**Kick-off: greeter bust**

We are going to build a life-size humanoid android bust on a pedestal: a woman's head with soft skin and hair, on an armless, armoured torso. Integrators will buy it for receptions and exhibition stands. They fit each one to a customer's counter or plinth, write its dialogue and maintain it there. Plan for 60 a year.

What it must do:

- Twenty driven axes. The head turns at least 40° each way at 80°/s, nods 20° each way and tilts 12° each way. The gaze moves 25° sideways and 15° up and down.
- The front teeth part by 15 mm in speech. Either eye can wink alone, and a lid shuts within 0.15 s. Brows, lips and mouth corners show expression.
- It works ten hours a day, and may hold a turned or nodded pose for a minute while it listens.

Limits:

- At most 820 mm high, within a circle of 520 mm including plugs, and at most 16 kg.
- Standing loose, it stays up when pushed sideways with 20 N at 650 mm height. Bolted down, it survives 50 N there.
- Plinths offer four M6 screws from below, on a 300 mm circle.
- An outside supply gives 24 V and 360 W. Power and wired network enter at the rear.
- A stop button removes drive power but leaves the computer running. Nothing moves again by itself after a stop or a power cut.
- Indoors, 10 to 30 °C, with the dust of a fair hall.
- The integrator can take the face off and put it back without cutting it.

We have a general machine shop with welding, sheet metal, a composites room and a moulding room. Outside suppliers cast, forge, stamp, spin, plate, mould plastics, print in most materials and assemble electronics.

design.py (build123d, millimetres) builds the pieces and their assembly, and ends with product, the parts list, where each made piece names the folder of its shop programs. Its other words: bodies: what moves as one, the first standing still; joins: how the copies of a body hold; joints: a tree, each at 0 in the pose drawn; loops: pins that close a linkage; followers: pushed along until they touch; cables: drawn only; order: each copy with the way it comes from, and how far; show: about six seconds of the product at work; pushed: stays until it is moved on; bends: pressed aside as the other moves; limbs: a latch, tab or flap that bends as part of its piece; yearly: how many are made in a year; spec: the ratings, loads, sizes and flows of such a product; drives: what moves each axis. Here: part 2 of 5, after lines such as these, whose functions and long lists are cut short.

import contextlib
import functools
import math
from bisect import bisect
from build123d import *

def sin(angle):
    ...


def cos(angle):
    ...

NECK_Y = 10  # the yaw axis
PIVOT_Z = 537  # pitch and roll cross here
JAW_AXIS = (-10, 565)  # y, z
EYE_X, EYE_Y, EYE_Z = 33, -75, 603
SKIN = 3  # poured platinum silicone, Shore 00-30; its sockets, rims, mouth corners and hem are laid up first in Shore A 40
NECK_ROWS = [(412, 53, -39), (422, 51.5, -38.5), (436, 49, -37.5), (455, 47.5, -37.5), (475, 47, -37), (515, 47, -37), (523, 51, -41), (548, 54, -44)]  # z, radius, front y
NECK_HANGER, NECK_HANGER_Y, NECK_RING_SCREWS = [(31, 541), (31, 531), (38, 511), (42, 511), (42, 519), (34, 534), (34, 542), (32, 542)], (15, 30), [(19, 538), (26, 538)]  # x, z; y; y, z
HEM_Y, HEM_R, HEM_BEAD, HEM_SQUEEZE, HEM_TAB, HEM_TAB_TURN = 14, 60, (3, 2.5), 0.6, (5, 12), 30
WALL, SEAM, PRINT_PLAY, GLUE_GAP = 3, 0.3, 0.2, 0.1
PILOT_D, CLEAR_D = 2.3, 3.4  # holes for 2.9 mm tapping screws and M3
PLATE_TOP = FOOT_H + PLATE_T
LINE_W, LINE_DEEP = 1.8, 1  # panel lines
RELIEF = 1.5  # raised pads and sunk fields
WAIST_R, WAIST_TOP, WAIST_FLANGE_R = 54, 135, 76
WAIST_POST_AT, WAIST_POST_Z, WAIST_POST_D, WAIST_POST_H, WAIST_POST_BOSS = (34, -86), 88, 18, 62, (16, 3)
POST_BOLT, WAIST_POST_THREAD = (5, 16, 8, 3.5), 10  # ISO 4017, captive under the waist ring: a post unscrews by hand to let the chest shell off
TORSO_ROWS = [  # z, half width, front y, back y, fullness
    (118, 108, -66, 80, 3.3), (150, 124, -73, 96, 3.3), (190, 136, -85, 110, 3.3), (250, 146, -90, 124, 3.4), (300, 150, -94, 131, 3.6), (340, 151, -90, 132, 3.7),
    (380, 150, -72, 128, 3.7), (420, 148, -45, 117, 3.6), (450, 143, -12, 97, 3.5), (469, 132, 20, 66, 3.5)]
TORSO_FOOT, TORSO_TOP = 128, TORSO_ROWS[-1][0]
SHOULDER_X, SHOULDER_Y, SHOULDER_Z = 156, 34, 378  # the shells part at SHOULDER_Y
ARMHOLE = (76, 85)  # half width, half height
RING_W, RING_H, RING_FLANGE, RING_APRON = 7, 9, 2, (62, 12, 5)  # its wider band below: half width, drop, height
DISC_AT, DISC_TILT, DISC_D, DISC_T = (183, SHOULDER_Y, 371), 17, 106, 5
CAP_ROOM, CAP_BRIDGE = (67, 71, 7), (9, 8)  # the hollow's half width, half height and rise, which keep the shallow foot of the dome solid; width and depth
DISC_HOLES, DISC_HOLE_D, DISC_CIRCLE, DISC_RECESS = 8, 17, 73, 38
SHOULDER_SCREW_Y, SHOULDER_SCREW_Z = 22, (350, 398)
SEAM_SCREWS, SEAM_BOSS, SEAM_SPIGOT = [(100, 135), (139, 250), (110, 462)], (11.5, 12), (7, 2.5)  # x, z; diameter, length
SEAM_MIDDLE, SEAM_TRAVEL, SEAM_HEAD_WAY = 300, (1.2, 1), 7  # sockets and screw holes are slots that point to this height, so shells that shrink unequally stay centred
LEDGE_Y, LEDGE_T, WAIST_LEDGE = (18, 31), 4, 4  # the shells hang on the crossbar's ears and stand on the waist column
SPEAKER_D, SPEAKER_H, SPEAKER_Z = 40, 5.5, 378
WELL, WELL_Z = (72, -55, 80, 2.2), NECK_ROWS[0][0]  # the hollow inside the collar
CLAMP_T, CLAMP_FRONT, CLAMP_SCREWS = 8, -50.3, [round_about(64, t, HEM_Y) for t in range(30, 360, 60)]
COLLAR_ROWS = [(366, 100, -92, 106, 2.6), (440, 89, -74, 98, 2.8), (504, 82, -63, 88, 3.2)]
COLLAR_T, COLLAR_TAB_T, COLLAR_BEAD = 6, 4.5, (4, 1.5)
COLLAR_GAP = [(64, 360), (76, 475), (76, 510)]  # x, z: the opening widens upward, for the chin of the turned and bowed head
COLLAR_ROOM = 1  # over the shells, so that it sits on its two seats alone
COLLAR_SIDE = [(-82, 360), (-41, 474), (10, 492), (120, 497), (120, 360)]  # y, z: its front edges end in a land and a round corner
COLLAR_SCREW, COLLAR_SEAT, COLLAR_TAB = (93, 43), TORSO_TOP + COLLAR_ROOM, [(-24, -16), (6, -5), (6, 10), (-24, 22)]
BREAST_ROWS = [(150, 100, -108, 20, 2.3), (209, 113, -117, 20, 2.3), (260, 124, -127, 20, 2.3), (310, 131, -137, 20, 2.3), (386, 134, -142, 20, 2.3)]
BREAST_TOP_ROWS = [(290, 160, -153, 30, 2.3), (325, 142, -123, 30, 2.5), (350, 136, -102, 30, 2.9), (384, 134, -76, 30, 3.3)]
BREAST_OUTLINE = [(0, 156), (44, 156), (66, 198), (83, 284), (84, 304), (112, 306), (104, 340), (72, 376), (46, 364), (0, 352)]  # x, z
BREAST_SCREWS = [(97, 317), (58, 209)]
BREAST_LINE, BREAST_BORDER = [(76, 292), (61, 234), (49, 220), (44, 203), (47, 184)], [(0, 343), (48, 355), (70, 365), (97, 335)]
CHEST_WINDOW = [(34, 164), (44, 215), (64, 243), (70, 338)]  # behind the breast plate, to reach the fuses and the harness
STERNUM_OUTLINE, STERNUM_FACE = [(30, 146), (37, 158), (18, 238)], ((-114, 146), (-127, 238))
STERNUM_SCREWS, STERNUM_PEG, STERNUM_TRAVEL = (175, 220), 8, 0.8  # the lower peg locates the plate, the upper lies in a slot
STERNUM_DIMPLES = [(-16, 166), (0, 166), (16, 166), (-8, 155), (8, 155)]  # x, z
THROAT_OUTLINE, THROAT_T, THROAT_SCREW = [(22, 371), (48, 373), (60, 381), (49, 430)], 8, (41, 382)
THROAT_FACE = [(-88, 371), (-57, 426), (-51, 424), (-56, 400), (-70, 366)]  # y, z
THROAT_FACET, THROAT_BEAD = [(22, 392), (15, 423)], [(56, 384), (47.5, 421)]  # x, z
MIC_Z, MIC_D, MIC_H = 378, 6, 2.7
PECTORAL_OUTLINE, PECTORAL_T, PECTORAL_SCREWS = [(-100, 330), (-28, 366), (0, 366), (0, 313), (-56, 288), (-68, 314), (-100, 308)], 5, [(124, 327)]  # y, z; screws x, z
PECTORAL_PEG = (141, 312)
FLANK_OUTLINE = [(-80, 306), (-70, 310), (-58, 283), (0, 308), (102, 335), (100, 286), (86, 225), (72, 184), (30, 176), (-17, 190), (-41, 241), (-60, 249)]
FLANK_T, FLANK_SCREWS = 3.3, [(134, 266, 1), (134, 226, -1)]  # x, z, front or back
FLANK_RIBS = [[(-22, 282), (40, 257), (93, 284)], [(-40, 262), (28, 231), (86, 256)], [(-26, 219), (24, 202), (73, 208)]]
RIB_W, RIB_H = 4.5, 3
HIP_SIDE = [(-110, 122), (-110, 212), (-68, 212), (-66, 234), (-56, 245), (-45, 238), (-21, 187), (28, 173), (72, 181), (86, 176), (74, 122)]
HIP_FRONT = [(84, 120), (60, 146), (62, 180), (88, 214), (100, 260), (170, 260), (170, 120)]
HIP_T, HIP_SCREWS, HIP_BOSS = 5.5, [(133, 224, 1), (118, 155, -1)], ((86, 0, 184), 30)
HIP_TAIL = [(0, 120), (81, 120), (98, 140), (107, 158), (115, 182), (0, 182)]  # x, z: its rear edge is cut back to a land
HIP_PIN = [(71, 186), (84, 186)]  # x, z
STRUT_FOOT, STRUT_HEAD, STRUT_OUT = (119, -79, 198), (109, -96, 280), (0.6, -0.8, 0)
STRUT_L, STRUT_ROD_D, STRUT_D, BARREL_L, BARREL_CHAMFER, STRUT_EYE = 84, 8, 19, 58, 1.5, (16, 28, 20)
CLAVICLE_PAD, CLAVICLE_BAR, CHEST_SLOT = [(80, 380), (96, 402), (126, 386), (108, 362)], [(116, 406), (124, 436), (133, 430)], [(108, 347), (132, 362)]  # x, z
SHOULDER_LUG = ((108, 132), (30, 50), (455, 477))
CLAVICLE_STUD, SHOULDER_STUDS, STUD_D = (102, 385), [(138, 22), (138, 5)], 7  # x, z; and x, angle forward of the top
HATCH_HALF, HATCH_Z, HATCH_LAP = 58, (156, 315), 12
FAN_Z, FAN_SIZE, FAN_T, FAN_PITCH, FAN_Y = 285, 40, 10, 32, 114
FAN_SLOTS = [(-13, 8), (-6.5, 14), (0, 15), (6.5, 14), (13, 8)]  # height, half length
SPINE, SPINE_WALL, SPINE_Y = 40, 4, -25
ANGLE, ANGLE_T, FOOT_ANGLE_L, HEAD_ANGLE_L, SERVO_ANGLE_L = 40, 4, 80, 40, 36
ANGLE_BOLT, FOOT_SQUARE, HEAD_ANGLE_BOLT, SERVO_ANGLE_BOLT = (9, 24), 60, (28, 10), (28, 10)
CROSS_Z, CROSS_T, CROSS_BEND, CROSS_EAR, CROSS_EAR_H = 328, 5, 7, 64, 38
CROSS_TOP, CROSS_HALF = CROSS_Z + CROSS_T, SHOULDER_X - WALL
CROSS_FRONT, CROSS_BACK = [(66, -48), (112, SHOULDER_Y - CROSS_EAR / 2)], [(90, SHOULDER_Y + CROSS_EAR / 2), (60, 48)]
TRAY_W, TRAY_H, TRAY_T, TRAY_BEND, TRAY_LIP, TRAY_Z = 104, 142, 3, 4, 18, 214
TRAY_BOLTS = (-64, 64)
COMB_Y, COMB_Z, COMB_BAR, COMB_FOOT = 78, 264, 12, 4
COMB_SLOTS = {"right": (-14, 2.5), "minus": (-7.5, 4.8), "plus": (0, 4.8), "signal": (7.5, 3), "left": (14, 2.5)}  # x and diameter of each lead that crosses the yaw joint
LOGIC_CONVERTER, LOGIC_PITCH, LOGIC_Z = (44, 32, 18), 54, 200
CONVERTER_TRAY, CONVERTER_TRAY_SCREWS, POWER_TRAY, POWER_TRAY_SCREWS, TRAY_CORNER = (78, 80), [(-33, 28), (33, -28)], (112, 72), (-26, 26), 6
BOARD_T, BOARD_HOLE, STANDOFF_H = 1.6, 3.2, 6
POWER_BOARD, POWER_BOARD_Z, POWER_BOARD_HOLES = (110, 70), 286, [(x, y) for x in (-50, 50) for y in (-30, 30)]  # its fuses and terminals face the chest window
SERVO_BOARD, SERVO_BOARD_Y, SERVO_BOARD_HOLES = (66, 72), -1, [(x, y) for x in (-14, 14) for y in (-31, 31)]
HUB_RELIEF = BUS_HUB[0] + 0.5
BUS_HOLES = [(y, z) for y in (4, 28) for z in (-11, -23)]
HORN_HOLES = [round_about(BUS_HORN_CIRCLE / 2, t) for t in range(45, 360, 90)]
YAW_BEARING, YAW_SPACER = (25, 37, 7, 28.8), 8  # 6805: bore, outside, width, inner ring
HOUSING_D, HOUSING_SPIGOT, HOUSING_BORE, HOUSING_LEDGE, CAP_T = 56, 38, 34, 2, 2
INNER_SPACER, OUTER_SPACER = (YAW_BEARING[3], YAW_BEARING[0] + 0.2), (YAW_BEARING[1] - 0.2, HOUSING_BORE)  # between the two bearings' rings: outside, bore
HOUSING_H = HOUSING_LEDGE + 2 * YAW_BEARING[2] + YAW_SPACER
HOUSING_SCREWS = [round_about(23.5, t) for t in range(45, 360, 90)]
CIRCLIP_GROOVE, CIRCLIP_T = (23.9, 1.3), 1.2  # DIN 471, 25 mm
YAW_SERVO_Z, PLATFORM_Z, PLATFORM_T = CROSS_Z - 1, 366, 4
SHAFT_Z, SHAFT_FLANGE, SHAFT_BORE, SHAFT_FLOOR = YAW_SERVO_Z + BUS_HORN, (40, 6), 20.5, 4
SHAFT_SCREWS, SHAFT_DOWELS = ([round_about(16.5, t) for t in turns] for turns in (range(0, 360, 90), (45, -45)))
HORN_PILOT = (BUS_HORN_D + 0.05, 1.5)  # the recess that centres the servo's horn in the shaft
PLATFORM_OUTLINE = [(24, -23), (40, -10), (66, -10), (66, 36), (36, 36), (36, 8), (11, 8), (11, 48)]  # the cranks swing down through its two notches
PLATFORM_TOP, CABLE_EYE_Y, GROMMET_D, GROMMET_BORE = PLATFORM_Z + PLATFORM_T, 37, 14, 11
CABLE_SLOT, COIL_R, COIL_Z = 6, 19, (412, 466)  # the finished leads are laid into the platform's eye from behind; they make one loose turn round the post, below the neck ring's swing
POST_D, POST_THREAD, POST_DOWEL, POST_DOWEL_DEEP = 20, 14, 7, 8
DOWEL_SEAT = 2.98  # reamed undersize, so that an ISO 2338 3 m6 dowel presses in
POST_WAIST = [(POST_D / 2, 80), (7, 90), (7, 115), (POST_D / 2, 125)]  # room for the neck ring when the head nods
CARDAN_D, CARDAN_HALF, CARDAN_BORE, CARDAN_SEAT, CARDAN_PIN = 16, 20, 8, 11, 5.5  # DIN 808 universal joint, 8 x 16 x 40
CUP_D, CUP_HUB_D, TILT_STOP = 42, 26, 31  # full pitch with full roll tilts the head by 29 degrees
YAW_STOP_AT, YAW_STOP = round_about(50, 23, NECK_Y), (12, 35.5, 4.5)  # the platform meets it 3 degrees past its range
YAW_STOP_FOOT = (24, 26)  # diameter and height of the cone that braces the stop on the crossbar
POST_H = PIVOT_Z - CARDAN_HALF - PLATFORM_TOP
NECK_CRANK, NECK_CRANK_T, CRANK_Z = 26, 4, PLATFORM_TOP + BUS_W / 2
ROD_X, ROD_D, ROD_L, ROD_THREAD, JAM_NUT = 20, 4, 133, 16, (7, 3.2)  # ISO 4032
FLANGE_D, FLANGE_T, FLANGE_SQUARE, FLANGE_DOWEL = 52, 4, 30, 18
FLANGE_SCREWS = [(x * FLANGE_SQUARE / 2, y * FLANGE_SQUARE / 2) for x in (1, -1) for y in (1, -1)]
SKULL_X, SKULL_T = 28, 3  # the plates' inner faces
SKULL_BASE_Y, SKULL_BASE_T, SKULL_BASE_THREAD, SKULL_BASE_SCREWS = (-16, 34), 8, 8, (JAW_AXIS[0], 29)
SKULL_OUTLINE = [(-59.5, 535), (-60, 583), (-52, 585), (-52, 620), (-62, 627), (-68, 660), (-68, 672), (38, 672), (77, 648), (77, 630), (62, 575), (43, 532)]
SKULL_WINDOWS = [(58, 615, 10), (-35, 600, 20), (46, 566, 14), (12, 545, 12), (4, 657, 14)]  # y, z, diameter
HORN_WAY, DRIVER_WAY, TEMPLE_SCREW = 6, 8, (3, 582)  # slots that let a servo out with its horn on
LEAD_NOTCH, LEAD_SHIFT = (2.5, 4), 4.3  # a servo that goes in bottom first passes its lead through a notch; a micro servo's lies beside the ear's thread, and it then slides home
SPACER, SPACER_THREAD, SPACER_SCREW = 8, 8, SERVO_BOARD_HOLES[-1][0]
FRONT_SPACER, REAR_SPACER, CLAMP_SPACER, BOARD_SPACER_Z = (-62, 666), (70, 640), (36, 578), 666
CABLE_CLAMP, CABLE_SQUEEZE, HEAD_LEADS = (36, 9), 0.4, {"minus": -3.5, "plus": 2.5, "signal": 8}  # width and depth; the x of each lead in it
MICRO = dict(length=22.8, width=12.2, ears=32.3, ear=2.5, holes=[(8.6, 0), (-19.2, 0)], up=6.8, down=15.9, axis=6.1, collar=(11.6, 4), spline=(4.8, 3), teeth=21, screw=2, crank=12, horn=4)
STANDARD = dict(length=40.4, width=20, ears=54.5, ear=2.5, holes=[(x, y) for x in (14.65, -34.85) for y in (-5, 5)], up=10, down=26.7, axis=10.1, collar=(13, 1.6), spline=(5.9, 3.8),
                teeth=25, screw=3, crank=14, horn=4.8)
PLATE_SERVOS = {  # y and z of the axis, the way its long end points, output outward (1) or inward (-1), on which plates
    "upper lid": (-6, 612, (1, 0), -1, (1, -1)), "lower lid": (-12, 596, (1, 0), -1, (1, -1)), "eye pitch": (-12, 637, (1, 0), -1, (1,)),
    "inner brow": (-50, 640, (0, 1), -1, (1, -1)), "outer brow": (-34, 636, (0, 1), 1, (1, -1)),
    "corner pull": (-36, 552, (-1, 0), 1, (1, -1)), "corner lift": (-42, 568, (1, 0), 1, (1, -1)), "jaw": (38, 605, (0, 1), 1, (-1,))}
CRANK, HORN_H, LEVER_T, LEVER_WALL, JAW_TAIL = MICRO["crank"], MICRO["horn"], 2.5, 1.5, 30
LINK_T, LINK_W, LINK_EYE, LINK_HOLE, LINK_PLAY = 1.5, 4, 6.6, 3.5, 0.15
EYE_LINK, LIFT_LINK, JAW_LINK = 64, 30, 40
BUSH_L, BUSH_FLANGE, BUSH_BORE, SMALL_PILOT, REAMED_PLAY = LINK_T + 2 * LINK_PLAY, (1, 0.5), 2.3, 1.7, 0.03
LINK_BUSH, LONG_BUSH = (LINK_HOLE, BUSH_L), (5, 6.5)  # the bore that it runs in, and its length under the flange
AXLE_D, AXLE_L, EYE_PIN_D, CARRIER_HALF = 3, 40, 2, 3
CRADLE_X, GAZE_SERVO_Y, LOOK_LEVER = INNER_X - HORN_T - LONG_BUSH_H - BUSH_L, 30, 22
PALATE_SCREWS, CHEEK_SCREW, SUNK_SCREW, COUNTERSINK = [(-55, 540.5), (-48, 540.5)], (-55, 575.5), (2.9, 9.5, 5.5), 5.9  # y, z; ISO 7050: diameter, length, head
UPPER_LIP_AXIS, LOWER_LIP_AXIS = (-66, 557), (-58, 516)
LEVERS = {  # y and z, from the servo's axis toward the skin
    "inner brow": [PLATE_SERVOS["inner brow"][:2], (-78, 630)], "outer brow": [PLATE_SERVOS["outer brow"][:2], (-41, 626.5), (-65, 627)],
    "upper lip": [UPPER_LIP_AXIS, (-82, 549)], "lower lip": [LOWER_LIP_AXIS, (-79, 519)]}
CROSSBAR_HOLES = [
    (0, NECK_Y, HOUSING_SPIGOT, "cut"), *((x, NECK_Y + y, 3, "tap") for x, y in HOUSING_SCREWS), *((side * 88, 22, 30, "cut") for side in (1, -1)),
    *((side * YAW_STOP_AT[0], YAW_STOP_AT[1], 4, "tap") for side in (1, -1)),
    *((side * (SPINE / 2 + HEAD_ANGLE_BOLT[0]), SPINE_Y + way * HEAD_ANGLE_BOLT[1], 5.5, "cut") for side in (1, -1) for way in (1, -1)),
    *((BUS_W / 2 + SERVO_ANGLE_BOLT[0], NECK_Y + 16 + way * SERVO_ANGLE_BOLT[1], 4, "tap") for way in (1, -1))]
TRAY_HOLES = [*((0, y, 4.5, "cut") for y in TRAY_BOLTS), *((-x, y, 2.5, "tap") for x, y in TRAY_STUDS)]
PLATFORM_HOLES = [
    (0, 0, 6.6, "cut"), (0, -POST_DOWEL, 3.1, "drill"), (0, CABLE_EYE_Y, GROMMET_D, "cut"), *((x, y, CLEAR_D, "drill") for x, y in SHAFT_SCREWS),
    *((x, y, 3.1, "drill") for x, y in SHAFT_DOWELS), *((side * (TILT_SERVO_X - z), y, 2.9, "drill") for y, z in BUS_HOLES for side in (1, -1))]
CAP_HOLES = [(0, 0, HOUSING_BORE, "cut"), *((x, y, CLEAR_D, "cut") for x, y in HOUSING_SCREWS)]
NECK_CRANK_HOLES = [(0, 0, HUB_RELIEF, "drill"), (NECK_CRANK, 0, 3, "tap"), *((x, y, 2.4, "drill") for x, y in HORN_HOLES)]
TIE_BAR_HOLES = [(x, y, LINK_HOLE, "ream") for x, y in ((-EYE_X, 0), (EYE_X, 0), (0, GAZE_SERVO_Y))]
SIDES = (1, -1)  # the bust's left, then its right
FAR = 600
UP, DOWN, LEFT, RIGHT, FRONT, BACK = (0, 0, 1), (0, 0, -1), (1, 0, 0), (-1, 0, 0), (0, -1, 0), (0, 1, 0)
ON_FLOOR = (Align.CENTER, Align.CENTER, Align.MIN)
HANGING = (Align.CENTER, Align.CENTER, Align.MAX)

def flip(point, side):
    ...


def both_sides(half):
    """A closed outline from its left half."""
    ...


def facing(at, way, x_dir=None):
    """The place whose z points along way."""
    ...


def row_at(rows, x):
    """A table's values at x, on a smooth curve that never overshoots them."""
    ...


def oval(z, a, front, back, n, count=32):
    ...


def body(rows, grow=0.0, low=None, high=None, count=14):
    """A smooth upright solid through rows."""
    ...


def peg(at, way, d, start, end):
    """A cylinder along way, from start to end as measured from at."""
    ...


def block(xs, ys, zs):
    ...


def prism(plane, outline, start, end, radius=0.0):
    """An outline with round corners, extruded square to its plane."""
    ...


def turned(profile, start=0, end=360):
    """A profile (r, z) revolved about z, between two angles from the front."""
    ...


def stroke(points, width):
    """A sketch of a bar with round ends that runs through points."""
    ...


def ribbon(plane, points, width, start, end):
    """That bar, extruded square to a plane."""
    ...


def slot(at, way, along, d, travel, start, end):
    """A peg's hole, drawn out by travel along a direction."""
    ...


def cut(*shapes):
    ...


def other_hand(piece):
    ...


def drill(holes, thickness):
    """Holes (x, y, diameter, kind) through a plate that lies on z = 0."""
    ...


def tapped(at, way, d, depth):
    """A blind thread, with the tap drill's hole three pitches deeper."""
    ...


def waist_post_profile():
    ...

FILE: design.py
def make_waist_post():
    with BuildPart() as post:
        add(turned([(0, 0), *waist_post_profile(), (0, WAIST_POST_H)]))
        cut(tapped((0, 0, 0), UP, POST_BOLT[0], WAIST_POST_THREAD))
    return post.part


# ================================================================ armour
FRONT_VIEW = Plane.XZ  # x, z; its depth runs to the front
SIDE_VIEW = Plane.YZ  # y, z; its depth runs to the bust's left


@functools.cache
def torso(grow=0.0):
    return body(TORSO_ROWS, grow, high=TORSO_TOP + min(grow, 0), count=22)


def surface_y(rows, x, z, end=1):
    a, front, back, n = row_at(rows, z)
    return (front + back - end * (back - front) * (1 - abs(x / a) ** n) ** (1 / n)) / 2


def torso_y(x, z, end=1):
    return surface_y(TORSO_ROWS, x, z, end)


def spot(x, z, end=1):
    """A point on the front (end 1) or back (-1) of the torso, and the way out there."""
    y = torso_y(x, z, end)
    return Vector(x, y, z), (end * Vector(torso_y(x + 0.1, z, end) - y, -0.1, torso_y(x, z + 0.1, end) - y)).normalized()


def layer(thickness, *limits):
    """A plate that follows the torso, within the limiting solids."""
    plate = torso(thickness)
    for limit in limits:
        plate = plate & limit
    return plate - torso(SEAM)


def seat_on_pads(spots, thickness):
    """A raised screw seat outside, and inside a recess that finds the shell's pad."""
    add([peg(*s, 12, 1, thickness + 1) for s in spots])
    cut(*(peg(*s, 11, -3, 1) for s in spots))
    cut(*(peg(*s, CLEAR_D, 0, 20) for s in spots))


def hatch_spots():
    return [spot(side * (HATCH_HALF + 4), z, -1) for side in SIDES for z in (HATCH_Z[0] + 10, HATCH_Z[1] - 10)]


def pad_spots():
    return [spot(*flip(p, side)) for p in (*PECTORAL_SCREWS, *FLANK_SCREWS, *HIP_SCREWS, THROAT_SCREW) for side in SIDES] + hatch_spots()


def strut_place(side):
    """z along the strut from its foot, x away from the torso."""
    along, out = Vector(flip(STRUT_HEAD, side)) - Vector(flip(STRUT_FOOT, side)), Vector(flip(STRUT_OUT, side))
    return facing(flip(STRUT_FOOT, side), along, out - along * (out.dot(along) / along.dot(along)))


def strut_eye_places(side):
    return [strut_place(side) * Rot(180, 0, 0), strut_place(side) * Pos(0, 0, STRUT_L)]


def armhole(grow, start, end):
    with BuildPart() as barrel:
        with BuildSketch(SIDE_VIEW.offset(start)), Locations((SHOULDER_Y, SHOULDER_Z)):
            Ellipse(ARMHOLE[0] + grow, ARMHOLE[1] + grow)
        extrude(amount=end - start)
    return barrel.part


def shoulder_screws():
    return [(SHOULDER_Y + way * SHOULDER_SCREW_Y, z) for z in SHOULDER_SCREW_Z for way in SIDES]


def well(grow):
    return Solid.extrude(Face(oval(WELL_Z - grow, WELL[0] + grow, WELL[1] - grow, WELL[2] + grow, WELL[3])), (0, 0, 100))


def above(z):
    return block((-FAR, FAR), (-FAR, FAR), (z, 2 * FAR))


def breast_posts():
    """Where the breast plate stands on the chest shell."""
    return [(x, y + 10, z) for x, y, z in breast_seats()]


def seam_spots():
    """On the back shell's edge, where its spigots enter the chest shell."""
    return [(side * x, SHOULDER_Y + SEAM / 2, z) for x, z in SEAM_SCREWS for side in SIDES]


def seam_slots(d, travel, start, end):
    return [slot((x, y, z), FRONT, (x, 0, z - SEAM_MIDDLE), d, travel, start, end) for x, y, z in seam_spots()]


@functools.cache
def torso_shell():
    """Chest and back as one, before they are parted."""
    ends = lambda depth: [armhole(-depth, *sorted((side * (112 + depth), side * (SHOULDER_X - depth)))) for side in SIDES]
    room = (torso(-WALL) & above(TORSO_FOOT + WALL)).fuse(*ends(WALL)) - well(WALL)
    eyes = [place for side in SIDES for place in strut_eye_places(side)]
    (deep, wide, high), ear = STRUT_EYE, CROSS_Z + CROSS_EAR_H
    with BuildPart() as shell:
        add(torso() & above(TORSO_FOOT))
        add(ends(0))
        add([block([side * x for x in SHOULDER_LUG[0]], *SHOULDER_LUG[1:]) for side in SIDES])
        cut(room.cut(*(peg(p, BACK, SEAM_BOSS[0], -SEAM_BOSS[1], 100) for p in seam_spots())), well(0))
        add([block((side * (CROSS_HALF - CROSS_T), side * (CROSS_HALF + 1)), [SHOULDER_Y + way * y for y in LEDGE_Y], (ear, ear + LEDGE_T)) for side in SIDES for way in SIDES])
        add([peg(*s, 10, -8, 1) for s in pad_spots()] + [peg(p, BACK, 10, 0, torso_y(p[0], p[2]) - p[1] + 7) for p in breast_posts()]
            + [place * block((-deep / 2 - 11, -deep / 2), (2 - wide / 2, wide / 2 - 2), (1, high - 1)) for place in eyes]
            + [peg((side * SHOULDER_X, y, z), (-side, 0, 0), 9, 1, 9) for y, z in shoulder_screws()[2:] for side in SIDES]
            + [peg((*p, WELL_Z), DOWN, 8, 1, 8.5) for p in CLAMP_SCREWS] + [peg((*flip(COLLAR_SCREW, side), COLLAR_SEAT), DOWN, 10, 0, 9) for side in SIDES])
        cut(*(place * block((-deep / 2, deep), (-wide / 2 - SEAM, wide / 2 + SEAM), (-SEAM, high + SEAM)) for place in eyes))
        cut(*(peg(*s, PILOT_D, -9, 2) for s in pad_spots()), *(peg(p, BACK, PILOT_D, 0, 12) for p in breast_posts()),
            *(place * peg((-deep / 2, 0, high - 6), RIGHT, PILOT_D, 0, 12) for place in eyes),
            *(peg((*p, WELL_Z), DOWN, PILOT_D, 0, 9) for p in CLAMP_SCREWS),
            *(peg((*flip(COLLAR_SCREW, side), COLLAR_SEAT), DOWN, PILOT_D, 0, 10) for side in SIDES),
            *(peg(*spot(*flip(PECTORAL_PEG, side)), 5.5, -5, 1) for side in SIDES),
            *(peg((side * SHOULDER_X, y, z), (-side, 0, 0), 4.5 if z < SHOULDER_Z else PILOT_D, 0, 10) for y, z in shoulder_screws() for side in SIDES),
            *(peg((side * SHOULDER_X, SHOULDER_Y, SPEAKER_Z), (-side, 0, 0), 32, 0, WALL + 1) for side in SIDES),
            peg((0, HEM_Y, WELL_Z), DOWN, 2 * (NECK_ROWS[0][1] - SKIN), 0, WALL + 1), peg(*spot(0, MIC_Z), 5, -5, 1),
            peg((0, 0, TORSO_FOOT), UP, 2 * WAIST_R + 1, 0, WALL + 1))
    return shell.part


def make_chest_shell():
    with BuildPart() as chest:
        add(torso_shell())
        split(bisect_by=FRONT_VIEW.offset(SEAM / 2 - SHOULDER_Y))
        cut(block((-WAIST_R - 0.5, WAIST_R + 0.5), (0, SHOULDER_Y), (TORSO_FOOT, TORSO_FOOT + WALL)), prism(FRONT_VIEW, both_sides(CHEST_WINDOW), 60, 120, 10))
        cut(*seam_slots(SEAM_SPIGOT[0] + 2 * PRINT_PLAY, SEAM_TRAVEL[0], 0, SEAM_SPIGOT[1]), *(peg(p, FRONT, PILOT_D, 0, SEAM_BOSS[1]) for p in seam_spots()))
        for side in SIDES:
            reliefs = [prism(FRONT_VIEW, [flip(p, side) for p in CLAVICLE_PAD], 0, 120, 3), ribbon(FRONT_VIEW, [flip(p, side) for p in CLAVICLE_BAR], 6, 0, 120)]
            add([(torso(FLANK_T) & relief) - torso(-LINE_DEEP) for relief in reliefs])
            cut(ribbon(FRONT_VIEW, [flip(p, side) for p in CHEST_SLOT], 3, 0, 120) - torso(-LINE_DEEP))
            span = sorted((side * CLAVICLE_BAR[0][0], side * SHOULDER_X))
            add((armhole(RELIEF, *span) & reliefs[1]) - armhole(-LINE_DEEP, *span) - torso(LINE_DEEP))  # the bar runs on over the shoulder
            add([peg(*spot(*flip(CLAVICLE_STUD, side)), STUD_D, 0, FLANK_T + RELIEF),
                 *(peg((side * x, SHOULDER_Y - ARMHOLE[0] * sin(t), SHOULDER_Z + ARMHOLE[1] * cos(t)), (0, -sin(t), cos(t)), STUD_D, -LINE_DEEP, RELIEF) for x, t in SHOULDER_STUDS)])
    return chest.part


def hatch_window(lap):
    return prism(FRONT_VIEW, both_sides([(HATCH_HALF + lap, HATCH_Z[0] - lap), (HATCH_HALF + lap, HATCH_Z[1] + lap)]), -200, -70, 12 + lap)


def make_back_shell():
    r, long = SEAM_SPIGOT[0] / 2, SEAM_SPIGOT[1]
    with BuildPart() as back:
        add(torso_shell())
        split(bisect_by=FRONT_VIEW.offset(-SEAM / 2 - SHOULDER_Y), keep=Keep.BOTTOM)
        add([facing(p, FRONT) * turned([(0, 0), (r, 0), (r, long - 0.5), (r - 0.5, long), (0, long)]) for p in seam_spots()])
        cut(hatch_window(-3), *seam_slots(CLEAR_D, SEAM_TRAVEL[1], -WALL, long), *(peg(p, BACK, SEAM_HEAD_WAY, WALL, 100) for p in seam_spots()))
    return back.part


def fan_screws(y, z):
    return [(u * FAN_PITCH / 2, y, z + v * FAN_PITCH / 2) for u in SIDES for v in SIDES]


def fan_boss(y, z):
    return prism(FRONT_VIEW, both_sides([(FAN_SIZE / 2 + 1, z + way * (FAN_SIZE / 2 + 1)) for way in SIDES]), -y - 30, -y, 4)


def fan_grille(y, z):
    """Cuts the fan's mouth, its screw holes and the slots behind it."""
    cut(peg((0, y, z), BACK, FAN_SIZE - 3, 0, 5), *(peg(p, BACK, PILOT_D, 0, 6.8) for p in fan_screws(y, z)))
    cut(*(ribbon(FRONT_VIEW, [(-half, z + dz), (half, z + dz)], 4, -y - 35, -y) for dz, half in FAN_SLOTS))


def make_hatch():
    with BuildPart() as hatch:
        add(layer(FLANK_T, hatch_window(HATCH_LAP)))
        add(fan_boss(FAN_Y, FAN_Z) & torso(2))
        seat_on_pads(hatch_spots(), FLANK_T)
        fan_grille(FAN_Y, FAN_Z)
    return hatch.part


@functools.cache
def breast(grow=0.0):
    """The shield's lower face and its sloping top, which meet in the crease."""
    return body(BREAST_ROWS, grow, count=8) - (above(BREAST_TOP_ROWS[0][0] + 1) - body(BREAST_TOP_ROWS, grow, count=8))


def breast_seats():
    return [(side * x, round(max(surface_y(rows, x, z) for rows in (BREAST_ROWS, BREAST_TOP_ROWS))) + 1, z) for x, z in BREAST_SCREWS for side in SIDES]


def sternum_seats():
    return [(0, round(surface_y(BREAST_ROWS, 0, z)) + 8, z) for z in STERNUM_SCREWS]


def make_breast_plate():
    outline = both_sides(BREAST_OUTLINE)[1:]
    with BuildSketch(FRONT_VIEW.offset(40)) as hollow:
        Polygon(*outline, align=None)
        offset(amount=-WALL)
    room = breast(-WALL) & Solid.extrude(hollow.sketch.face(), (0, -150, 0))
    (lower, upper), socket = sternum_seats(), STERNUM_PEG + 2 * PRINT_PLAY
    with BuildPart() as plate:
        add(breast() & prism(FRONT_VIEW, outline, 40, 200, 4))
        cut(room)
        cut(torso(SEAM))
        cut(*(ribbon(FRONT_VIEW, [flip(p, side) for p in BREAST_LINE], LINE_W, 80, 200) - breast(-LINE_DEEP) for side in SIDES))
        cut(ribbon(FRONT_VIEW, both_sides(BREAST_BORDER[::-1]), LINE_W, 60, 200) - breast(-LINE_DEEP))
        add([peg(seat, BACK, 11, 0, post[1] - seat[1]) for seat, post in zip(breast_seats(), breast_posts())] + [peg(p, FRONT, 13, 0, 6.5) for p in sternum_seats()])
        cut(*(peg(p, BACK, 11.5, 0, 30) for p in breast_posts()), *(peg(p, FRONT, 8, 0, 10) for p in breast_seats()), peg(lower, FRONT, socket, 2.5, 20), slot(upper, FRONT, UP, socket, STERNUM_TRAVEL, 2.5, 20))
        cut(*(peg(p, FRONT, CLEAR_D, 0, 60) for p in (*breast_posts(), lower)), slot(upper, FRONT, UP, CLEAR_D, STERNUM_TRAVEL, 0, 60))
    return plate.part


def make_sternum_plate():
    (y0, z0), (y1, z1) = STERNUM_FACE
    with BuildPart() as plate:
        add(prism(FRONT_VIEW, both_sides(STERNUM_OUTLINE), 80, 140, 4))
        add(prism(SIDE_VIEW, [(y0, z0 - 1), (y1, z1 + 1), (y1 + 9, z1 + 1), (y0 + 9, z0 - 1)], -50, 50), mode=Mode.INTERSECT)
        chamfer(plate.faces().filter_by(lambda f: f.normal_at().Y < -0.9).edges(), 1.5)
        cut(breast(SEAM), *(peg((x, y0 + (y1 - y0) * (z - z0) / (z1 - z0), z), FRONT, 5, -RELIEF, 2) for x, z in STERNUM_DIMPLES))
        add([peg(p, FRONT, STERNUM_PEG, 2.5, 11) for p in sternum_seats()])
        cut(*(peg(p, FRONT, PILOT_D, 0, 10.2) for p in sternum_seats()))
    return plate.part


def make_throat_plate():
    spots, mic = [spot(*flip(THROAT_SCREW, side)) for side in SIDES], spot(0, MIC_Z)
    with BuildPart() as plate:
        add(prism(SIDE_VIEW, THROAT_FACE, -70, 70, 2))
        add(prism(FRONT_VIEW, both_sides(THROAT_OUTLINE), 0, 120, 3), mode=Mode.INTERSECT)
        add(prism(SIDE_VIEW, [(y - RELIEF, z) for y, z in THROAT_FACE], -70, 70, 2) & prism(FRONT_VIEW, both_sides(THROAT_FACET), 0, 120, 2))
        add([prism(SIDE_VIEW, [(y - 2 * RELIEF, z) for y, z in THROAT_FACE], -70, 70, 2) & ribbon(FRONT_VIEW, [flip(p, side) for p in THROAT_BEAD], RIB_W, 0, 120) for side in SIDES])
        add([facing(*mic, LEFT) * bar for bar in (ribbon(Plane.XY, [(-22, 0), (22, 0)], 6, 4, THROAT_T + 4.5), peg((0, 0, 0), UP, 15, 4, THROAT_T + 6))])  # clasp
        cut(torso(SEAM))
        add([peg(*s, 17, 2, THROAT_T + 1.7) for s in spots])
        seat_on_pads(spots, THROAT_T + 3)
        cut(peg(*mic, MIC_D + 0.2, -1, 2 + MIC_H), peg(*mic, MIC_D - 1.5, 0, 20))
    return plate.part


@functools.cache
def make_left_pectoral_plate():
    with BuildPart() as plate:
        add(layer(PECTORAL_T, prism(SIDE_VIEW, PECTORAL_OUTLINE, 114, 200, 3)))
        cut(armhole(1.5, 90, 200))
        seat_on_pads([spot(*p) for p in PECTORAL_SCREWS], PECTORAL_T)
        add(peg(*spot(*PECTORAL_PEG), 5, -2.5, 2))
    return plate.part


def make_right_pectoral_plate():
    return other_hand(make_left_pectoral_plate())


@functools.cache
def make_left_flank_plate():
    with BuildPart() as ribs:
        with BuildSketch(SIDE_VIEW.offset(100)):
            for points in FLANK_RIBS:
                SlotArc(Edge.make_three_point_arc(*points), RIB_W)
        extrude(amount=100, dir=LEFT)
        add(torso(FLANK_T + RIB_H), mode=Mode.INTERSECT)
    with BuildPart() as plate:
        add(torso(FLANK_T) & prism(SIDE_VIEW, FLANK_OUTLINE, 100, 200, 2))
        add(ribs.part)
        cut(torso(SEAM))
        cut(armhole(1.5, 90, 200), strut_room())
        seat_on_pads([spot(*p) for p in FLANK_SCREWS], FLANK_T)
    return plate.part


def make_right_flank_plate():
    return other_hand(make_left_flank_plate())


def strut_room():
    return strut_place(1) * block((-40, 30), (-STRUT_EYE[1] / 2 - 2, STRUT_EYE[1] / 2 + 2), (-STRUT_EYE[2] - 2, STRUT_L + STRUT_EYE[2] + 20))


@functools.cache
def make_left_hip_guard():
    with BuildPart() as guard:
        add(layer(HIP_T, prism(SIDE_VIEW, HIP_SIDE, 40, 200, 3) & prism(FRONT_VIEW, HIP_FRONT, -150, 150, 6)))
        add((torso(HIP_T + RELIEF) & peg(HIP_BOSS[0], FRONT, HIP_BOSS[1], 0, 120)) - torso(FLANK_T))
        add((torso(HIP_T + RIB_H) & ribbon(FRONT_VIEW, HIP_PIN, RIB_W, 0, 120)) - torso(HIP_T - LINE_DEEP))
        cut(strut_room(), prism(FRONT_VIEW, HIP_TAIL, -150, 0))
        seat_on_pads([spot(*p) for p in HIP_SCREWS], HIP_T)
    return guard.part


def make_right_hip_guard():
    return other_hand(make_left_hip_guard())


def make_strut_eye():
    deep, wide, high = STRUT_EYE
    with BuildPart() as eye:
        Box(deep, wide, high, align=ON_FLOOR)
        chamfer(eye.faces().sort_by(Axis.X)[-1].edges(), 2.5)
        add(peg((1, 0, high / 2), BACK, 8, -wide / 2 - RELIEF, wide / 2 + RELIEF))  # the heads of its cross pin
        cut(peg((0, 0, 0), UP, STRUT_ROD_D + 0.2, 0, 8))
        with Locations(facing((deep / 2, 0, high - 6), LEFT)):
            CounterBoreHole(CLEAR_D / 2, 3.2, 4)
    return eye.part


def strut_rod_profile():
    r, collar = STRUT_ROD_D / 2, STRUT_L - BARREL_L
    return [(r - 0.5, -7), (r, -6.5), (r, 0), (7.5, 0), (8, 0.5), (8, 12), (6, 14), (6, collar), (r, collar), (r, STRUT_L + 6.5), (r - 0.5, STRUT_L + 7)]


def make_strut_rod():
    with BuildPart() as rod:
        add(turned([(0, -7), *strut_rod_profile(), (0, STRUT_L + 7)]))
    return rod.part


def make_strut_barrel():
    with BuildPart() as barrel:
        Cylinder(STRUT_D / 2, BARREL_L, align=ON_FLOOR)
        chamfer(barrel.edges().filter_by(GeomType.CIRCLE), BARREL_CHAMFER)
        Hole(STRUT_ROD_D / 2 + 0.1)
    return barrel.part


def shoulder_holes():
    """Screw holes of ring and cap, about the shoulder's own middle."""
    return [peg((SHOULDER_X, y - SHOULDER_Y, z), LEFT, 4.5 if z < SHOULDER_Z else CLEAR_D, 0, RING_FLANGE + WALL) for y, z in shoulder_screws()]

def make_shoulder_ring():
    with BuildPart() as ring:
        with BuildSketch(SIDE_VIEW.offset(SHOULDER_X)), Locations((0, SHOULDER_Z)):
            Ellipse(ARMHOLE[0] + 1, ARMHOLE[1] + 1)
        extrude(amount=RING_H)
        fillet(ring.faces().sort_by(Axis.X)[-1].edges(), 4)
        with BuildSketch(SIDE_VIEW.offset(SHOULDER_X)), Locations((0, SHOULDER_Z - RING_APRON[1])):
            Ellipse(RING_APRON[0], ARMHOLE[1] + 1)
        extrude(amount=RING_APRON[2])
        with BuildSketch(SIDE_VIEW.offset(SHOULDER_X + RING_FLANGE)), Locations((0, SHOULDER_Z)):
            Ellipse(ARMHOLE[0] + 1 - RING_W, ARMHOLE[1] + 1 - RING_W)
        extrude(amount=RING_H, mode=Mode.SUBTRACT)
        cut(*shoulder_holes(), peg((SHOULDER_X, 0, SPEAKER_Z), LEFT, SPEAKER_D + 2, 0, RING_H))
    return ring.part


def disc_plane(depth=0.0):
    """The disc's face, about the shoulder's own middle."""
    return Plane((DISC_AT[0], 0, DISC_AT[2]), x_dir=BACK, z_dir=(cos(DISC_TILT), 0, -sin(DISC_TILT))).offset(-depth)


def cap_form(depth):
    foot, a, b = SHOULDER_X + RING_FLANGE, ARMHOLE[0] + 0.6 - RING_W - depth, ARMHOLE[1] + 0.6 - RING_W - depth
    middle = Plane((foot + 16 - depth / 2, 0, SHOULDER_Z - 1), x_dir=BACK, z_dir=(cos(DISC_TILT / 2), 0, -sin(DISC_TILT / 2)))
    rim = DISC_D / 2 + 3 - 2 * depth
    sections = [(Plane((foot + depth, 0, SHOULDER_Z), x_dir=BACK, z_dir=LEFT), a, b), (middle, a - 4, b - 7), (disc_plane(depth), rim, rim + 0.01)]
    return Solid.make_loft([Wire([Edge.make_ellipse(wide, high, plane)]) for plane, wide, high in sections])


def make_shoulder_cap():
    speaker = (SHOULDER_X + RING_FLANGE, 0, SPEAKER_Z)
    with BuildPart() as room:
        with BuildSketch(SIDE_VIEW.offset(SHOULDER_X)), Locations((0, SHOULDER_Z + CAP_ROOM[2])):
            Ellipse(*CAP_ROOM[:2])
        extrude(amount=50)
        add(cap_form(WALL), mode=Mode.INTERSECT)
    with BuildPart() as cap:
        add(cap_form(0))
        cut(room.part)
        with Locations(disc_plane(DISC_T + 0.5)):
            Cylinder(DISC_D / 2 + SEAM, 2 * DISC_T, align=ON_FLOOR, mode=Mode.SUBTRACT)
        with Locations(disc_plane(DISC_T - 1)):
            Box(DISC_D + 14, *CAP_BRIDGE, align=HANGING)  # bridge for the disc's screw, rooted in the dome's wall
            Hole(PILOT_D / 2, CAP_BRIDGE[1])
            with Locations((DISC_D / 2 - 8, 0)):
                Hole(2.2, 4)
        add(peg(speaker, LEFT, SPEAKER_D + 5, 0, SPEAKER_H + 1.5))
        cut(*shoulder_holes(), peg(speaker, LEFT, SPEAKER_D + 0.4, 0, SPEAKER_H - 0.5), peg(speaker, LEFT, SPEAKER_D - 5, 0, SPEAKER_H + 2))
    return cap.part


def make_shoulder_disc():
    with BuildPart() as disc:
        Cylinder(DISC_D / 2, DISC_T, align=ON_FLOOR)
        chamfer(disc.edges().filter_by(GeomType.CIRCLE), 1)
        with PolarLocations(DISC_CIRCLE / 2, DISC_HOLES, 180 / DISC_HOLES):
            Hole(DISC_HOLE_D / 2)
        with BuildSketch(Plane.XY.offset(DISC_T)):
            Circle(DISC_RECESS / 2)
            Circle(DISC_RECESS / 2 - 6, mode=Mode.SUBTRACT)
        extrude(amount=-2.5, mode=Mode.SUBTRACT)
        with Locations((0, 0, DISC_T)):
            CounterBoreHole(CLEAR_D / 2, 3.2, 2.5)
        with Locations((DISC_D / 2 - 8, 0)):
            Cylinder(2, 3, align=HANGING)  # clocks the disc
    return disc.part


def collar_gap(grow=0.0):
    return prism(FRONT_VIEW, both_sides([(x + grow, z) for x, z in COLLAR_GAP]), 0, FAR)


def make_collar():
    (wide, high), outline = COLLAR_BEAD, prism(SIDE_VIEW, COLLAR_SIDE, -150, 150, 8)
    field = Pos(0, 0, -wide) * outline - collar_gap(wide)
    with BuildPart() as collar:
        add(body(COLLAR_ROWS, high) & outline)
        cut(field - body(COLLAR_ROWS))
        add([prism(Plane.XY, [(side * (COLLAR_SCREW[0] + x), COLLAR_SCREW[1] + y) for x, y in COLLAR_TAB], COLLAR_SEAT, COLLAR_SEAT + COLLAR_TAB_T, 3) for side in SIDES])
        cut(body(COLLAR_ROWS, -COLLAR_T))
        cut(collar_gap())
        cut(Pos(0, 0, COLLAR_ROOM) * torso(SEAM))
        with Locations(*((*flip(COLLAR_SCREW, side), COLLAR_SEAT + COLLAR_TAB_T) for side in SIDES)):
            CounterBoreHole(CLEAR_D / 2, 3.1, COLLAR_TAB_T - WALL, COLLAR_TAB_T)
        split(bisect_by=Plane.XY.offset(BREAST_OUTLINE[7][1] + 2))
    return collar.part


def make_hem_clamp():  # a closed ring, whose groove holds the hem's bead
    with BuildPart() as clamp:
        extrude(Face(oval(0, WELL[0] - 1, WELL[1] + 1, WELL[2] - 1, WELL[3])), CLAMP_T, UP)
        add(block((-FAR, FAR), (CLAMP_FRONT, FAR), (0, CLAMP_T)), mode=Mode.INTERSECT)
        cut(Pos(0, HEM_Y) * hem(PRINT_PLAY, HEM_SQUEEZE))
        with Locations((0, HEM_Y)):
            Hole(NECK_ROWS[0][1] + 0.5)
        with Locations(*((*p, CLAMP_T) for p in CLAMP_SCREWS)):
            Hole(CLEAR_D / 2)
    return clamp.part


# ================================================================ frame
def spine_holes():
    """Point, way, diameter, depth and kind: bolt holes through both walls, threads for the board tray behind, and for converter and power tray in front."""
    length = CROSS_Z - PLATE_TOP
    across = [((SPINE / 2, way * ANGLE_BOLT[0], z), RIGHT, 5.5, SPINE + 3, "drill") for way in SIDES for z in (ANGLE_BOLT[1], length - ANGLE_BOLT[1])]
    levels = [*(LOGIC_Z + way * LOGIC_PITCH / 2 for way in SIDES), *(POWER_BOARD_Z + z for z in POWER_TRAY_SCREWS)]
    front = [((0, -SPINE / 2, z - PLATE_TOP), BACK, 4, SPINE_WALL, "tap") for z in levels]
    return across + front + [((0, SPINE / 2, TRAY_Z + z - PLATE_TOP), FRONT, 4, SPINE_WALL, "tap") for z in TRAY_BOLTS]


def make_spine():
    with BuildPart() as spine:
        with BuildSketch():
            Rectangle(SPINE, SPINE)
            Rectangle(SPINE - 2 * SPINE_WALL, SPINE - 2 * SPINE_WALL, mode=Mode.SUBTRACT)
        extrude(amount=CROSS_Z - PLATE_TOP)
        cut(*(peg(at, way, d, 0, depth) for at, way, d, depth, _ in spine_holes()))
    return spine.part


def angle_holes(kind):
    """Point, way and diameter of each hole; the upright leg lies on x = 0, the other on z = 0."""
    upright = [(y - 16, CROSS_Z - YAW_SERVO_Z - z, 2.9) for y, z in BUS_HOLES] if kind == "servo" else [(way * ANGLE_BOLT[0], ANGLE_BOLT[1], 5.5) for way in SIDES]
    x, y, d = {"foot": ((FOOT_SQUARE - SPINE) / 2, FOOT_SQUARE / 2, 6.6), "head": (*HEAD_ANGLE_BOLT, 5.5), "servo": (*SERVO_ANGLE_BOLT, 5)}[kind]
    return [((0, u, v), LEFT, size) for u, v, size in upright] + [((x, way * y, 0), UP, d) for way in SIDES]


def angle_bracket(length, kind):
    with BuildPart() as bracket:
        with BuildSketch(Plane.XZ):
            Rectangle(ANGLE, ANGLE_T, align=Align.MIN)
            Rectangle(ANGLE_T, ANGLE, align=Align.MIN)
        extrude(amount=length / 2, both=True)
        cut(*(peg(at, way, d, 0, ANGLE_T) for at, way, d in angle_holes(kind)))
    return bracket.part


def make_foot_bracket():
    return angle_bracket(FOOT_ANGLE_L, "foot")


def make_head_bracket():
    return angle_bracket(HEAD_ANGLE_L, "head")


def make_servo_bracket():
    return angle_bracket(SERVO_ANGLE_L, "servo")


def channel(half, height, thickness, radius, start, end):
    """Sheet that lies on z = 0, folded up at x = half and -half."""
    with BuildPart() as folded:
        with BuildSketch(Plane.XZ.offset(-start)):
            with Locations((0, height)):
                RectangleRounded(2 * half, 2 * height, radius + thickness)
                RectangleRounded(2 * (half - thickness), 2 * (height - thickness), radius, mode=Mode.SUBTRACT)
                Rectangle(2 * half, height, align=(Align.CENTER, Align.MIN), mode=Mode.SUBTRACT)
        extrude(amount=end - start, dir=BACK)
    return folded.part


def crossbar_outline(half):
    return both_sides([*CROSS_FRONT, (half, CROSS_FRONT[-1][1]), (half, CROSS_BACK[0][1]), *CROSS_BACK])


def make_crossbar():
    with BuildPart() as crossbar:
        add(channel(CROSS_HALF, CROSS_EAR_H, CROSS_T, CROSS_BEND, -100, 100))
        add(prism(Plane.XY, crossbar_outline(CROSS_HALF + 1), 0, CROSS_EAR_H), mode=Mode.INTERSECT)
        drill(CROSSBAR_HOLES, CROSS_T)
        cut(*(peg((side * CROSS_HALF, y, z - CROSS_Z), (-side, 0, 0), 4, 0, CROSS_T) for y, z in shoulder_screws()[:2] for side in SIDES))
    return crossbar.part


def make_board_tray():
    with BuildPart() as tray:
        add(channel(TRAY_W / 2, TRAY_LIP, TRAY_T, TRAY_BEND, -TRAY_H / 2, TRAY_H / 2))
        drill(TRAY_HOLES, TRAY_T)
    return tray.part


def make_cable_comb():
    """The leads clip into its slots, so that the turning neck doesn't pull at their plugs."""
    tray, screw, half = SPINE_Y + SPINE / 2 + TRAY_T, TRAY_Z + TRAY_BOLTS[1], COMB_BAR / 2
    with BuildPart() as comb:
        with BuildSketch(Plane.XY.offset(COMB_Z)):
            Polygon(*both_sides([(half, tray), (half, COMB_Y - half), (3 * half, COMB_Y - half), (3 * half, COMB_Y + 3)]), align=None)
            for x, d in COMB_SLOTS.values():
                with Locations((x, COMB_Y)):
                    Circle(d / 2 + 0.05, mode=Mode.SUBTRACT)
                    Rectangle(0.8 * d, COMB_BAR, align=(Align.CENTER, Align.MIN), mode=Mode.SUBTRACT)
        extrude(amount=half, both=True)
        add(block((-half, half), (tray, tray + COMB_FOOT), (COMB_Z, screw + 7)))
        cut(peg((0, tray, screw), BACK, 4.5, 0, COMB_FOOT))
    return comb.part


def bare_board(size, holes, d):
    with BuildPart() as board:
        with BuildSketch():
            Rectangle(*size)
            with Locations(*holes):
                Circle(d / 2, mode=Mode.SUBTRACT)
        extrude(amount=BOARD_T)
    return board.part


def make_power_board():
    return bare_board(POWER_BOARD, POWER_BOARD_HOLES, BOARD_HOLE)


def make_servo_board():
    return bare_board(SERVO_BOARD, SERVO_BOARD_HOLES, BOARD_HOLE)


# ================================================================ neck
def housing_profiles():
    """Outside and bore, each from the spigot up."""
    r, spigot, seat, bore = HOUSING_D / 2, HOUSING_SPIGOT / 2 - 0.15, (YAW_BEARING[1] + 0.01) / 2, HOUSING_BORE / 2  # the seat is H7: the spindle slides in
    return ([(spigot - 0.5, -3), (spigot, -2.5), (spigot, 0), (r - 0.5, 0), (r, 0.5), (r, HOUSING_H - 0.5), (r - 0.5, HOUSING_H)],
            [(bore, -3), (bore, HOUSING_LEDGE), (seat, HOUSING_LEDGE), (seat, HOUSING_H - 0.5), (seat + 0.5, HOUSING_H)])


def make_yaw_housing():
    outside, bore = housing_profiles()
    with BuildPart() as housing:
        add(turned(outside + bore[::-1]))
        with Locations(*HOUSING_SCREWS):
            Hole(CLEAR_D / 2)
    return housing.part


def make_bearing_cap():
    with BuildPart() as cap:
        Cylinder(HOUSING_D / 2, CAP_T, align=ON_FLOOR)
        drill(CAP_HOLES, CAP_T)
    return cap.part


def yaw_spacer(outside, bore):
    with BuildPart() as spacer:
        Cylinder(outside / 2, YAW_SPACER, align=ON_FLOOR)
        Hole(bore / 2)
    return spacer.part


def make_bearing_spacer():
    return yaw_spacer(*INNER_SPACER)


def make_outer_spacer():
    return yaw_spacer(*OUTER_SPACER)


def shaft_profile():
    r, flange, shoulder, top = (YAW_BEARING[0] + 0.01) / 2, SHAFT_FLANGE[0] / 2, CROSS_TOP + HOUSING_H - SHAFT_Z, PLATFORM_Z - SHAFT_Z  # the seat is k6
    return [(r - 0.5, -HORN_PILOT[1]), (r, 0.5 - HORN_PILOT[1]), (r, shoulder), (r + 1.5, shoulder), (r + 1.5, top - SHAFT_FLANGE[1]), (flange, top - SHAFT_FLANGE[1]), (flange, top - 0.5), (flange - 0.5, top)]


def pilot_profile():
    r, deep = HORN_PILOT[0] / 2, HORN_PILOT[1]
    return [(r + SEAM, -deep), (r, SEAM - deep), (r, 0)]


def make_yaw_shaft():
    top = PLATFORM_Z - SHAFT_Z
    with BuildPart() as shaft:
        add(turned([(0, 0), *pilot_profile()[::-1], *shaft_profile(), (SHAFT_BORE / 2, top), (SHAFT_BORE / 2, SHAFT_FLOOR), (0, SHAFT_FLOOR)]))
        with BuildSketch(Plane.XY.offset(CROSS_TOP + HOUSING_LEDGE - SHAFT_Z)):
            Circle(YAW_BEARING[0])
            Circle(CIRCLIP_GROOVE[0] / 2, mode=Mode.SUBTRACT)
        extrude(amount=-CIRCLIP_GROOVE[1], mode=Mode.SUBTRACT)
        with Locations(*HORN_HOLES):
            Hole(2.4 / 2)
        Hole(HUB_RELIEF / 2)
        with Locations(*SHAFT_SCREWS):
            Hole(3 / 2)
        with Locations(*SHAFT_DOWELS):
            Hole(DOWEL_SEAT / 2)
    return shaft.part


def make_yaw_platform():
    with BuildPart() as platform:
        add(prism(Plane.XY, both_sides(PLATFORM_OUTLINE), 0, PLATFORM_T, 3))
        drill(PLATFORM_HOLES, PLATFORM_T)
        cut(block((-CABLE_SLOT / 2, CABLE_SLOT / 2), (CABLE_EYE_Y, FAR), (0, PLATFORM_T)))
    return platform.part


def spigot_profile(d, height):
    """A round piece that ends in a spigot for the universal joint."""
    r = CARDAN_BORE / 2 - 0.02
    return [(d / 2 - 0.5, 0), (d / 2, 0.5), (d / 2, height - 0.5), (d / 2 - 0.5, height), (r, height), (r, height + CARDAN_SEAT - 1), (r - 0.5, height + CARDAN_SEAT - 0.5)]


def make_neck_post():
    profile = spigot_profile(POST_D, POST_H)
    with BuildPart() as post:
        add(turned([(0, 0), *profile[:2], *POST_WAIST, *profile[2:], (0, profile[-1][1])]))
        cut(tapped((0, 0, 0), UP, 6, POST_THREAD), peg((0, -POST_DOWEL, 0), UP, DOWEL_SEAT, 0, POST_DOWEL_DEEP), peg((0, 0, POST_H + CARDAN_PIN), BACK, 3, -5, 5))
    return post.part


def make_yaw_stop():
    (d, height, bore), (foot_d, foot_h) = YAW_STOP, YAW_STOP_FOOT
    with BuildPart() as stop:
        Cylinder(d / 2, height, align=ON_FLOOR)
        Cone(foot_d / 2, d / 2, foot_h, align=ON_FLOOR)
        Hole(bore / 2)
    return stop.part


def make_tilt_stop():
    """A cup about the universal joint; without power the head flange sinks onto its rim."""
    r, hub, post, yoke = CUP_D / 2, CUP_HUB_D / 2, (POST_D + SEAM) / 2, (CARDAN_D + SEAM) / 2
    rim, foot = round((CARDAN_HALF - r * sin(TILT_STOP)) / cos(TILT_STOP), 1), -CARDAN_HALF - 12
    with BuildPart() as cup:
        add(turned([(post + 0.5, foot), (hub, foot), (hub, -10), (r, -2), (r, rim), (r - 4.7, rim), (r - 4.7, 0), (yoke, -8.5), (yoke, -CARDAN_HALF), (post, -CARDAN_HALF), (post, foot + 0.5)]))
        cut(peg((0, 0, CARDAN_PIN - CARDAN_HALF), BACK, 3 + SEAM, -r, r))
    return cup.part


def make_head_flange():
    profile = spigot_profile(FLANGE_D, FLANGE_T)
    with BuildPart() as flange:
        add(turned([(0, 0), *profile, (0, profile[-1][1])]))
        with Locations(*FLANGE_SCREWS):
            Hole(CLEAR_D / 2)
        with Locations((0, FLANGE_DOWEL), (0, -FLANGE_DOWEL)):
            Hole(3.1 / 2)
        cut(peg((0, 0, FLANGE_T + CARDAN_PIN), BACK, 3, -5, 5))
    return flange.part


def make_neck_crank():
    with BuildPart() as crank:
        with BuildSketch() as outline:
            Circle(12)
            add(stroke([(0, 0), (NECK_CRANK, 0)], 9))
            fillet(outline.vertices().filter_by(lambda v: 5 < v.X < 15 and abs(v.Y) > 1), 4)
        extrude(amount=NECK_CRANK_T)
        drill(NECK_CRANK_HOLES, NECK_CRANK_T)
    return crank.part


def make_neck_rod():
    with BuildPart() as rod:
        Cylinder(ROD_D / 2, ROD_L, align=ON_FLOOR)
    return rod.part


# ================================================================ skull and face drives
def servo_of(name):
    return STANDARD if name == "jaw" else MICRO


def skull_plate_holes(side):
    holes = [(y, z, CLEAR_D, "cut") for y, z in skull_screws() + [JAW_AXIS, (NECK_Y + NECK_CRANK, PIVOT_Z)] + PALATE_SCREWS] + [(*CHEEK_SCREW, CLEAR_D, "sink")]
    for name, (y, z, (dy, dz), _, sides) in PLATE_SERVOS.items():
        holes += [(y - u * dy + v * dz, z - u * dz + v * dy, servo_of(name)["screw"], "tap") for u, v in servo_of(name)["holes"] if side in sides]
    if side < 0:
        holes.append((*(round(v) for v in horn_tip("eye pitch", 1)), DRIVER_WAY, "cut"))  # lets a driver reach the pin of the eye pitch link
    return holes + [(*window, "cut") for window in SKULL_WINDOWS] + [(*p, 3, "tap") for p in (TEMPLE_SCREW, *NECK_RING_SCREWS)]


def skull_spacers():
    return [FRONT_SPACER, REAR_SPACER, CLAMP_SPACER, *((SERVO_BOARD_Y + y, BOARD_SPACER_Z) for _, y in SERVO_BOARD_HOLES[:2])]


def skull_screws():
    return skull_spacers() + [(SKULL_BASE_SCREWS[1], JAW_AXIS[1])]


def lead_shift(name):
    """How far off its place (y, z) a servo passes through its plate."""
    _, _, (dy, dz), out, _ = PLATE_SERVOS[name]
    shift = LEAD_SHIFT if out > 0 and servo_of(name) is MICRO else 0
    return shift * abs(dz), shift * abs(dy)


def skull_plate(side):
    """Flat: its x and y are the head's y and z."""
    with BuildPart() as plate:
        add(prism(Plane.XY, SKULL_OUTLINE, 0, SKULL_T, 3))
        with BuildSketch():
            for name, (y, z, (dy, dz), out, sides) in PLATE_SERVOS.items():
                servo = servo_of(name)
                middle = servo["length"] / 2 - servo["axis"]
                if side in sides:
                    with Locations((y + middle * dy, z + middle * dz)):
                        RectangleRounded(servo["length"] + 0.5, servo["width"] + 0.5, 0.5, rotation=90 * dz)
                        if out > 0:
                            with Locations(Location(lead_shift(name), math.degrees(math.atan2(dz, dy)))):
                                RectangleRounded(servo["length"] + 0.5, servo["width"] + 0.5, 0.5)
                                with Locations((servo["length"] / 2 + 0.25, 0)):
                                    RectangleRounded(2 * LEAD_NOTCH[0], LEAD_NOTCH[1], 1)
                    if name == "inner brow":
                        add(stroke(LEVERS[name], HORN_WAY + 2 * (LEVER_WALL + PRINT_PLAY)))
                    elif out < 0:
                        add(stroke([(y, z), horn_tip(name, side)], HORN_WAY))
        extrude(amount=SKULL_T, mode=Mode.SUBTRACT)
        drill(skull_plate_holes(side), SKULL_T)
        with Locations(facing((*CHEEK_SCREW, SKULL_T * (side > 0)), (0, 0, side))):
            CounterSinkHole(CLEAR_D / 2, COUNTERSINK / 2, counter_sink_angle=90)
    return plate.part


def make_left_skull_plate():
    return skull_plate(1)


def make_right_skull_plate():
    return skull_plate(-1)


def make_skull_spacer():
    with BuildPart() as spacer:
        Box(2 * SKULL_X, SPACER, SPACER)
        cut(*(tapped((side * SKULL_X, 0, 0), (-side, 0, 0), 3, SPACER_THREAD) for side in SIDES))
        with Locations((SPACER_SCREW, 0), (-SPACER_SCREW, 0)):
            Hole(3 / 2)
    return spacer.part


def make_cable_clamp():
    """It squeezes the head's three leads against a skull spacer, so that no nod pulls at their plugs."""
    with BuildPart() as clamp:
        with BuildSketch():
            Rectangle(*CABLE_CLAMP, align=(Align.CENTER, Align.MIN))
            for name, x in HEAD_LEADS.items():
                d = COMB_SLOTS[name][1]
                with Locations((x, 0)):
                    SlotOverall(2 * (d - CABLE_SQUEEZE), d + PRINT_PLAY, rotation=90, mode=Mode.SUBTRACT)
        extrude(amount=SPACER / 2, both=True)
        cut(*(peg((side * SPACER_SCREW, 0, 0), BACK, CLEAR_D, 0, CABLE_CLAMP[1]) for side in SIDES))
    return clamp.part


def make_skull_base():
    with BuildPart() as base:
        add(block((-SKULL_X, SKULL_X), SKULL_BASE_Y, (0, SKULL_BASE_T)))
        with Locations((0, NECK_Y)):
            with Locations(*FLANGE_SCREWS):
                Hole(3 / 2)
            with Locations((0, FLANGE_DOWEL), (0, -FLANGE_DOWEL)):
                Hole(DOWEL_SEAT / 2)
        cut(*(tapped((side * SKULL_X, y, SKULL_BASE_T / 2), (-side, 0, 0), 3, SKULL_BASE_THREAD) for side in SIDES for y in SKULL_BASE_SCREWS))
    return base.part


def link_holes(length):
    return [(x, 0, LINK_HOLE, "ream") for x in (0, length)]


def link(length):
    with BuildPart() as bar:
        with BuildSketch():
            add(stroke([(0, 0), (length, 0)], LINK_W))
            with Locations((0, 0), (length, 0)):
                Circle(LINK_EYE / 2)
        extrude(amount=LINK_T)
        drill(link_holes(length), LINK_T)
    return bar.part


def make_eye_link():
    return link(EYE_LINK)


def make_lift_link():
    return link(LIFT_LINK)


def make_jaw_link():
    return link(JAW_LINK)


def make_tie_bar():
    with BuildPart() as bar:
        with BuildSketch():
            add(stroke([(-EYE_X, 0), (EYE_X, 0)], LINK_W))
            add(stroke([(0, 1), (0, GAZE_SERVO_Y)], LINK_W + 1))
            with Locations(*(hole[:2] for hole in TIE_BAR_HOLES)):
                Circle(LINK_EYE / 2)
        extrude(amount=LINK_T)
        drill(TIE_BAR_HOLES, LINK_T)
    return bar.part


def bush_profile(d, length):
    r, flange = d / 2 - REAMED_PLAY, d / 2 + BUSH_FLANGE[0]
    return [(r, 0), (r, length), (flange, length), (flange, length + BUSH_FLANGE[1])]


def bush(d, length):
    with BuildPart() as sleeve:
        add(turned([(BUSH_BORE / 2, 0), *bush_profile(d, length), (BUSH_BORE / 2, length + BUSH_FLANGE[1])]))
    return sleeve.part


def make_link_bush():
    return bush(*LINK_BUSH)


def make_long_bush():
    return bush(*LONG_BUSH)


def servo_place(at, out, long_end):
    """A servo whose ears' underside lies at a point of its axis."""
    return facing(at, out, -Vector(long_end))


def lip_servo_places():
    return servo_place((CARRIER_HALF, *UPPER_LIP_AXIS), LEFT, UP), servo_place((CARRIER_HALF, *LOWER_LIP_AXIS), LEFT, BACK)
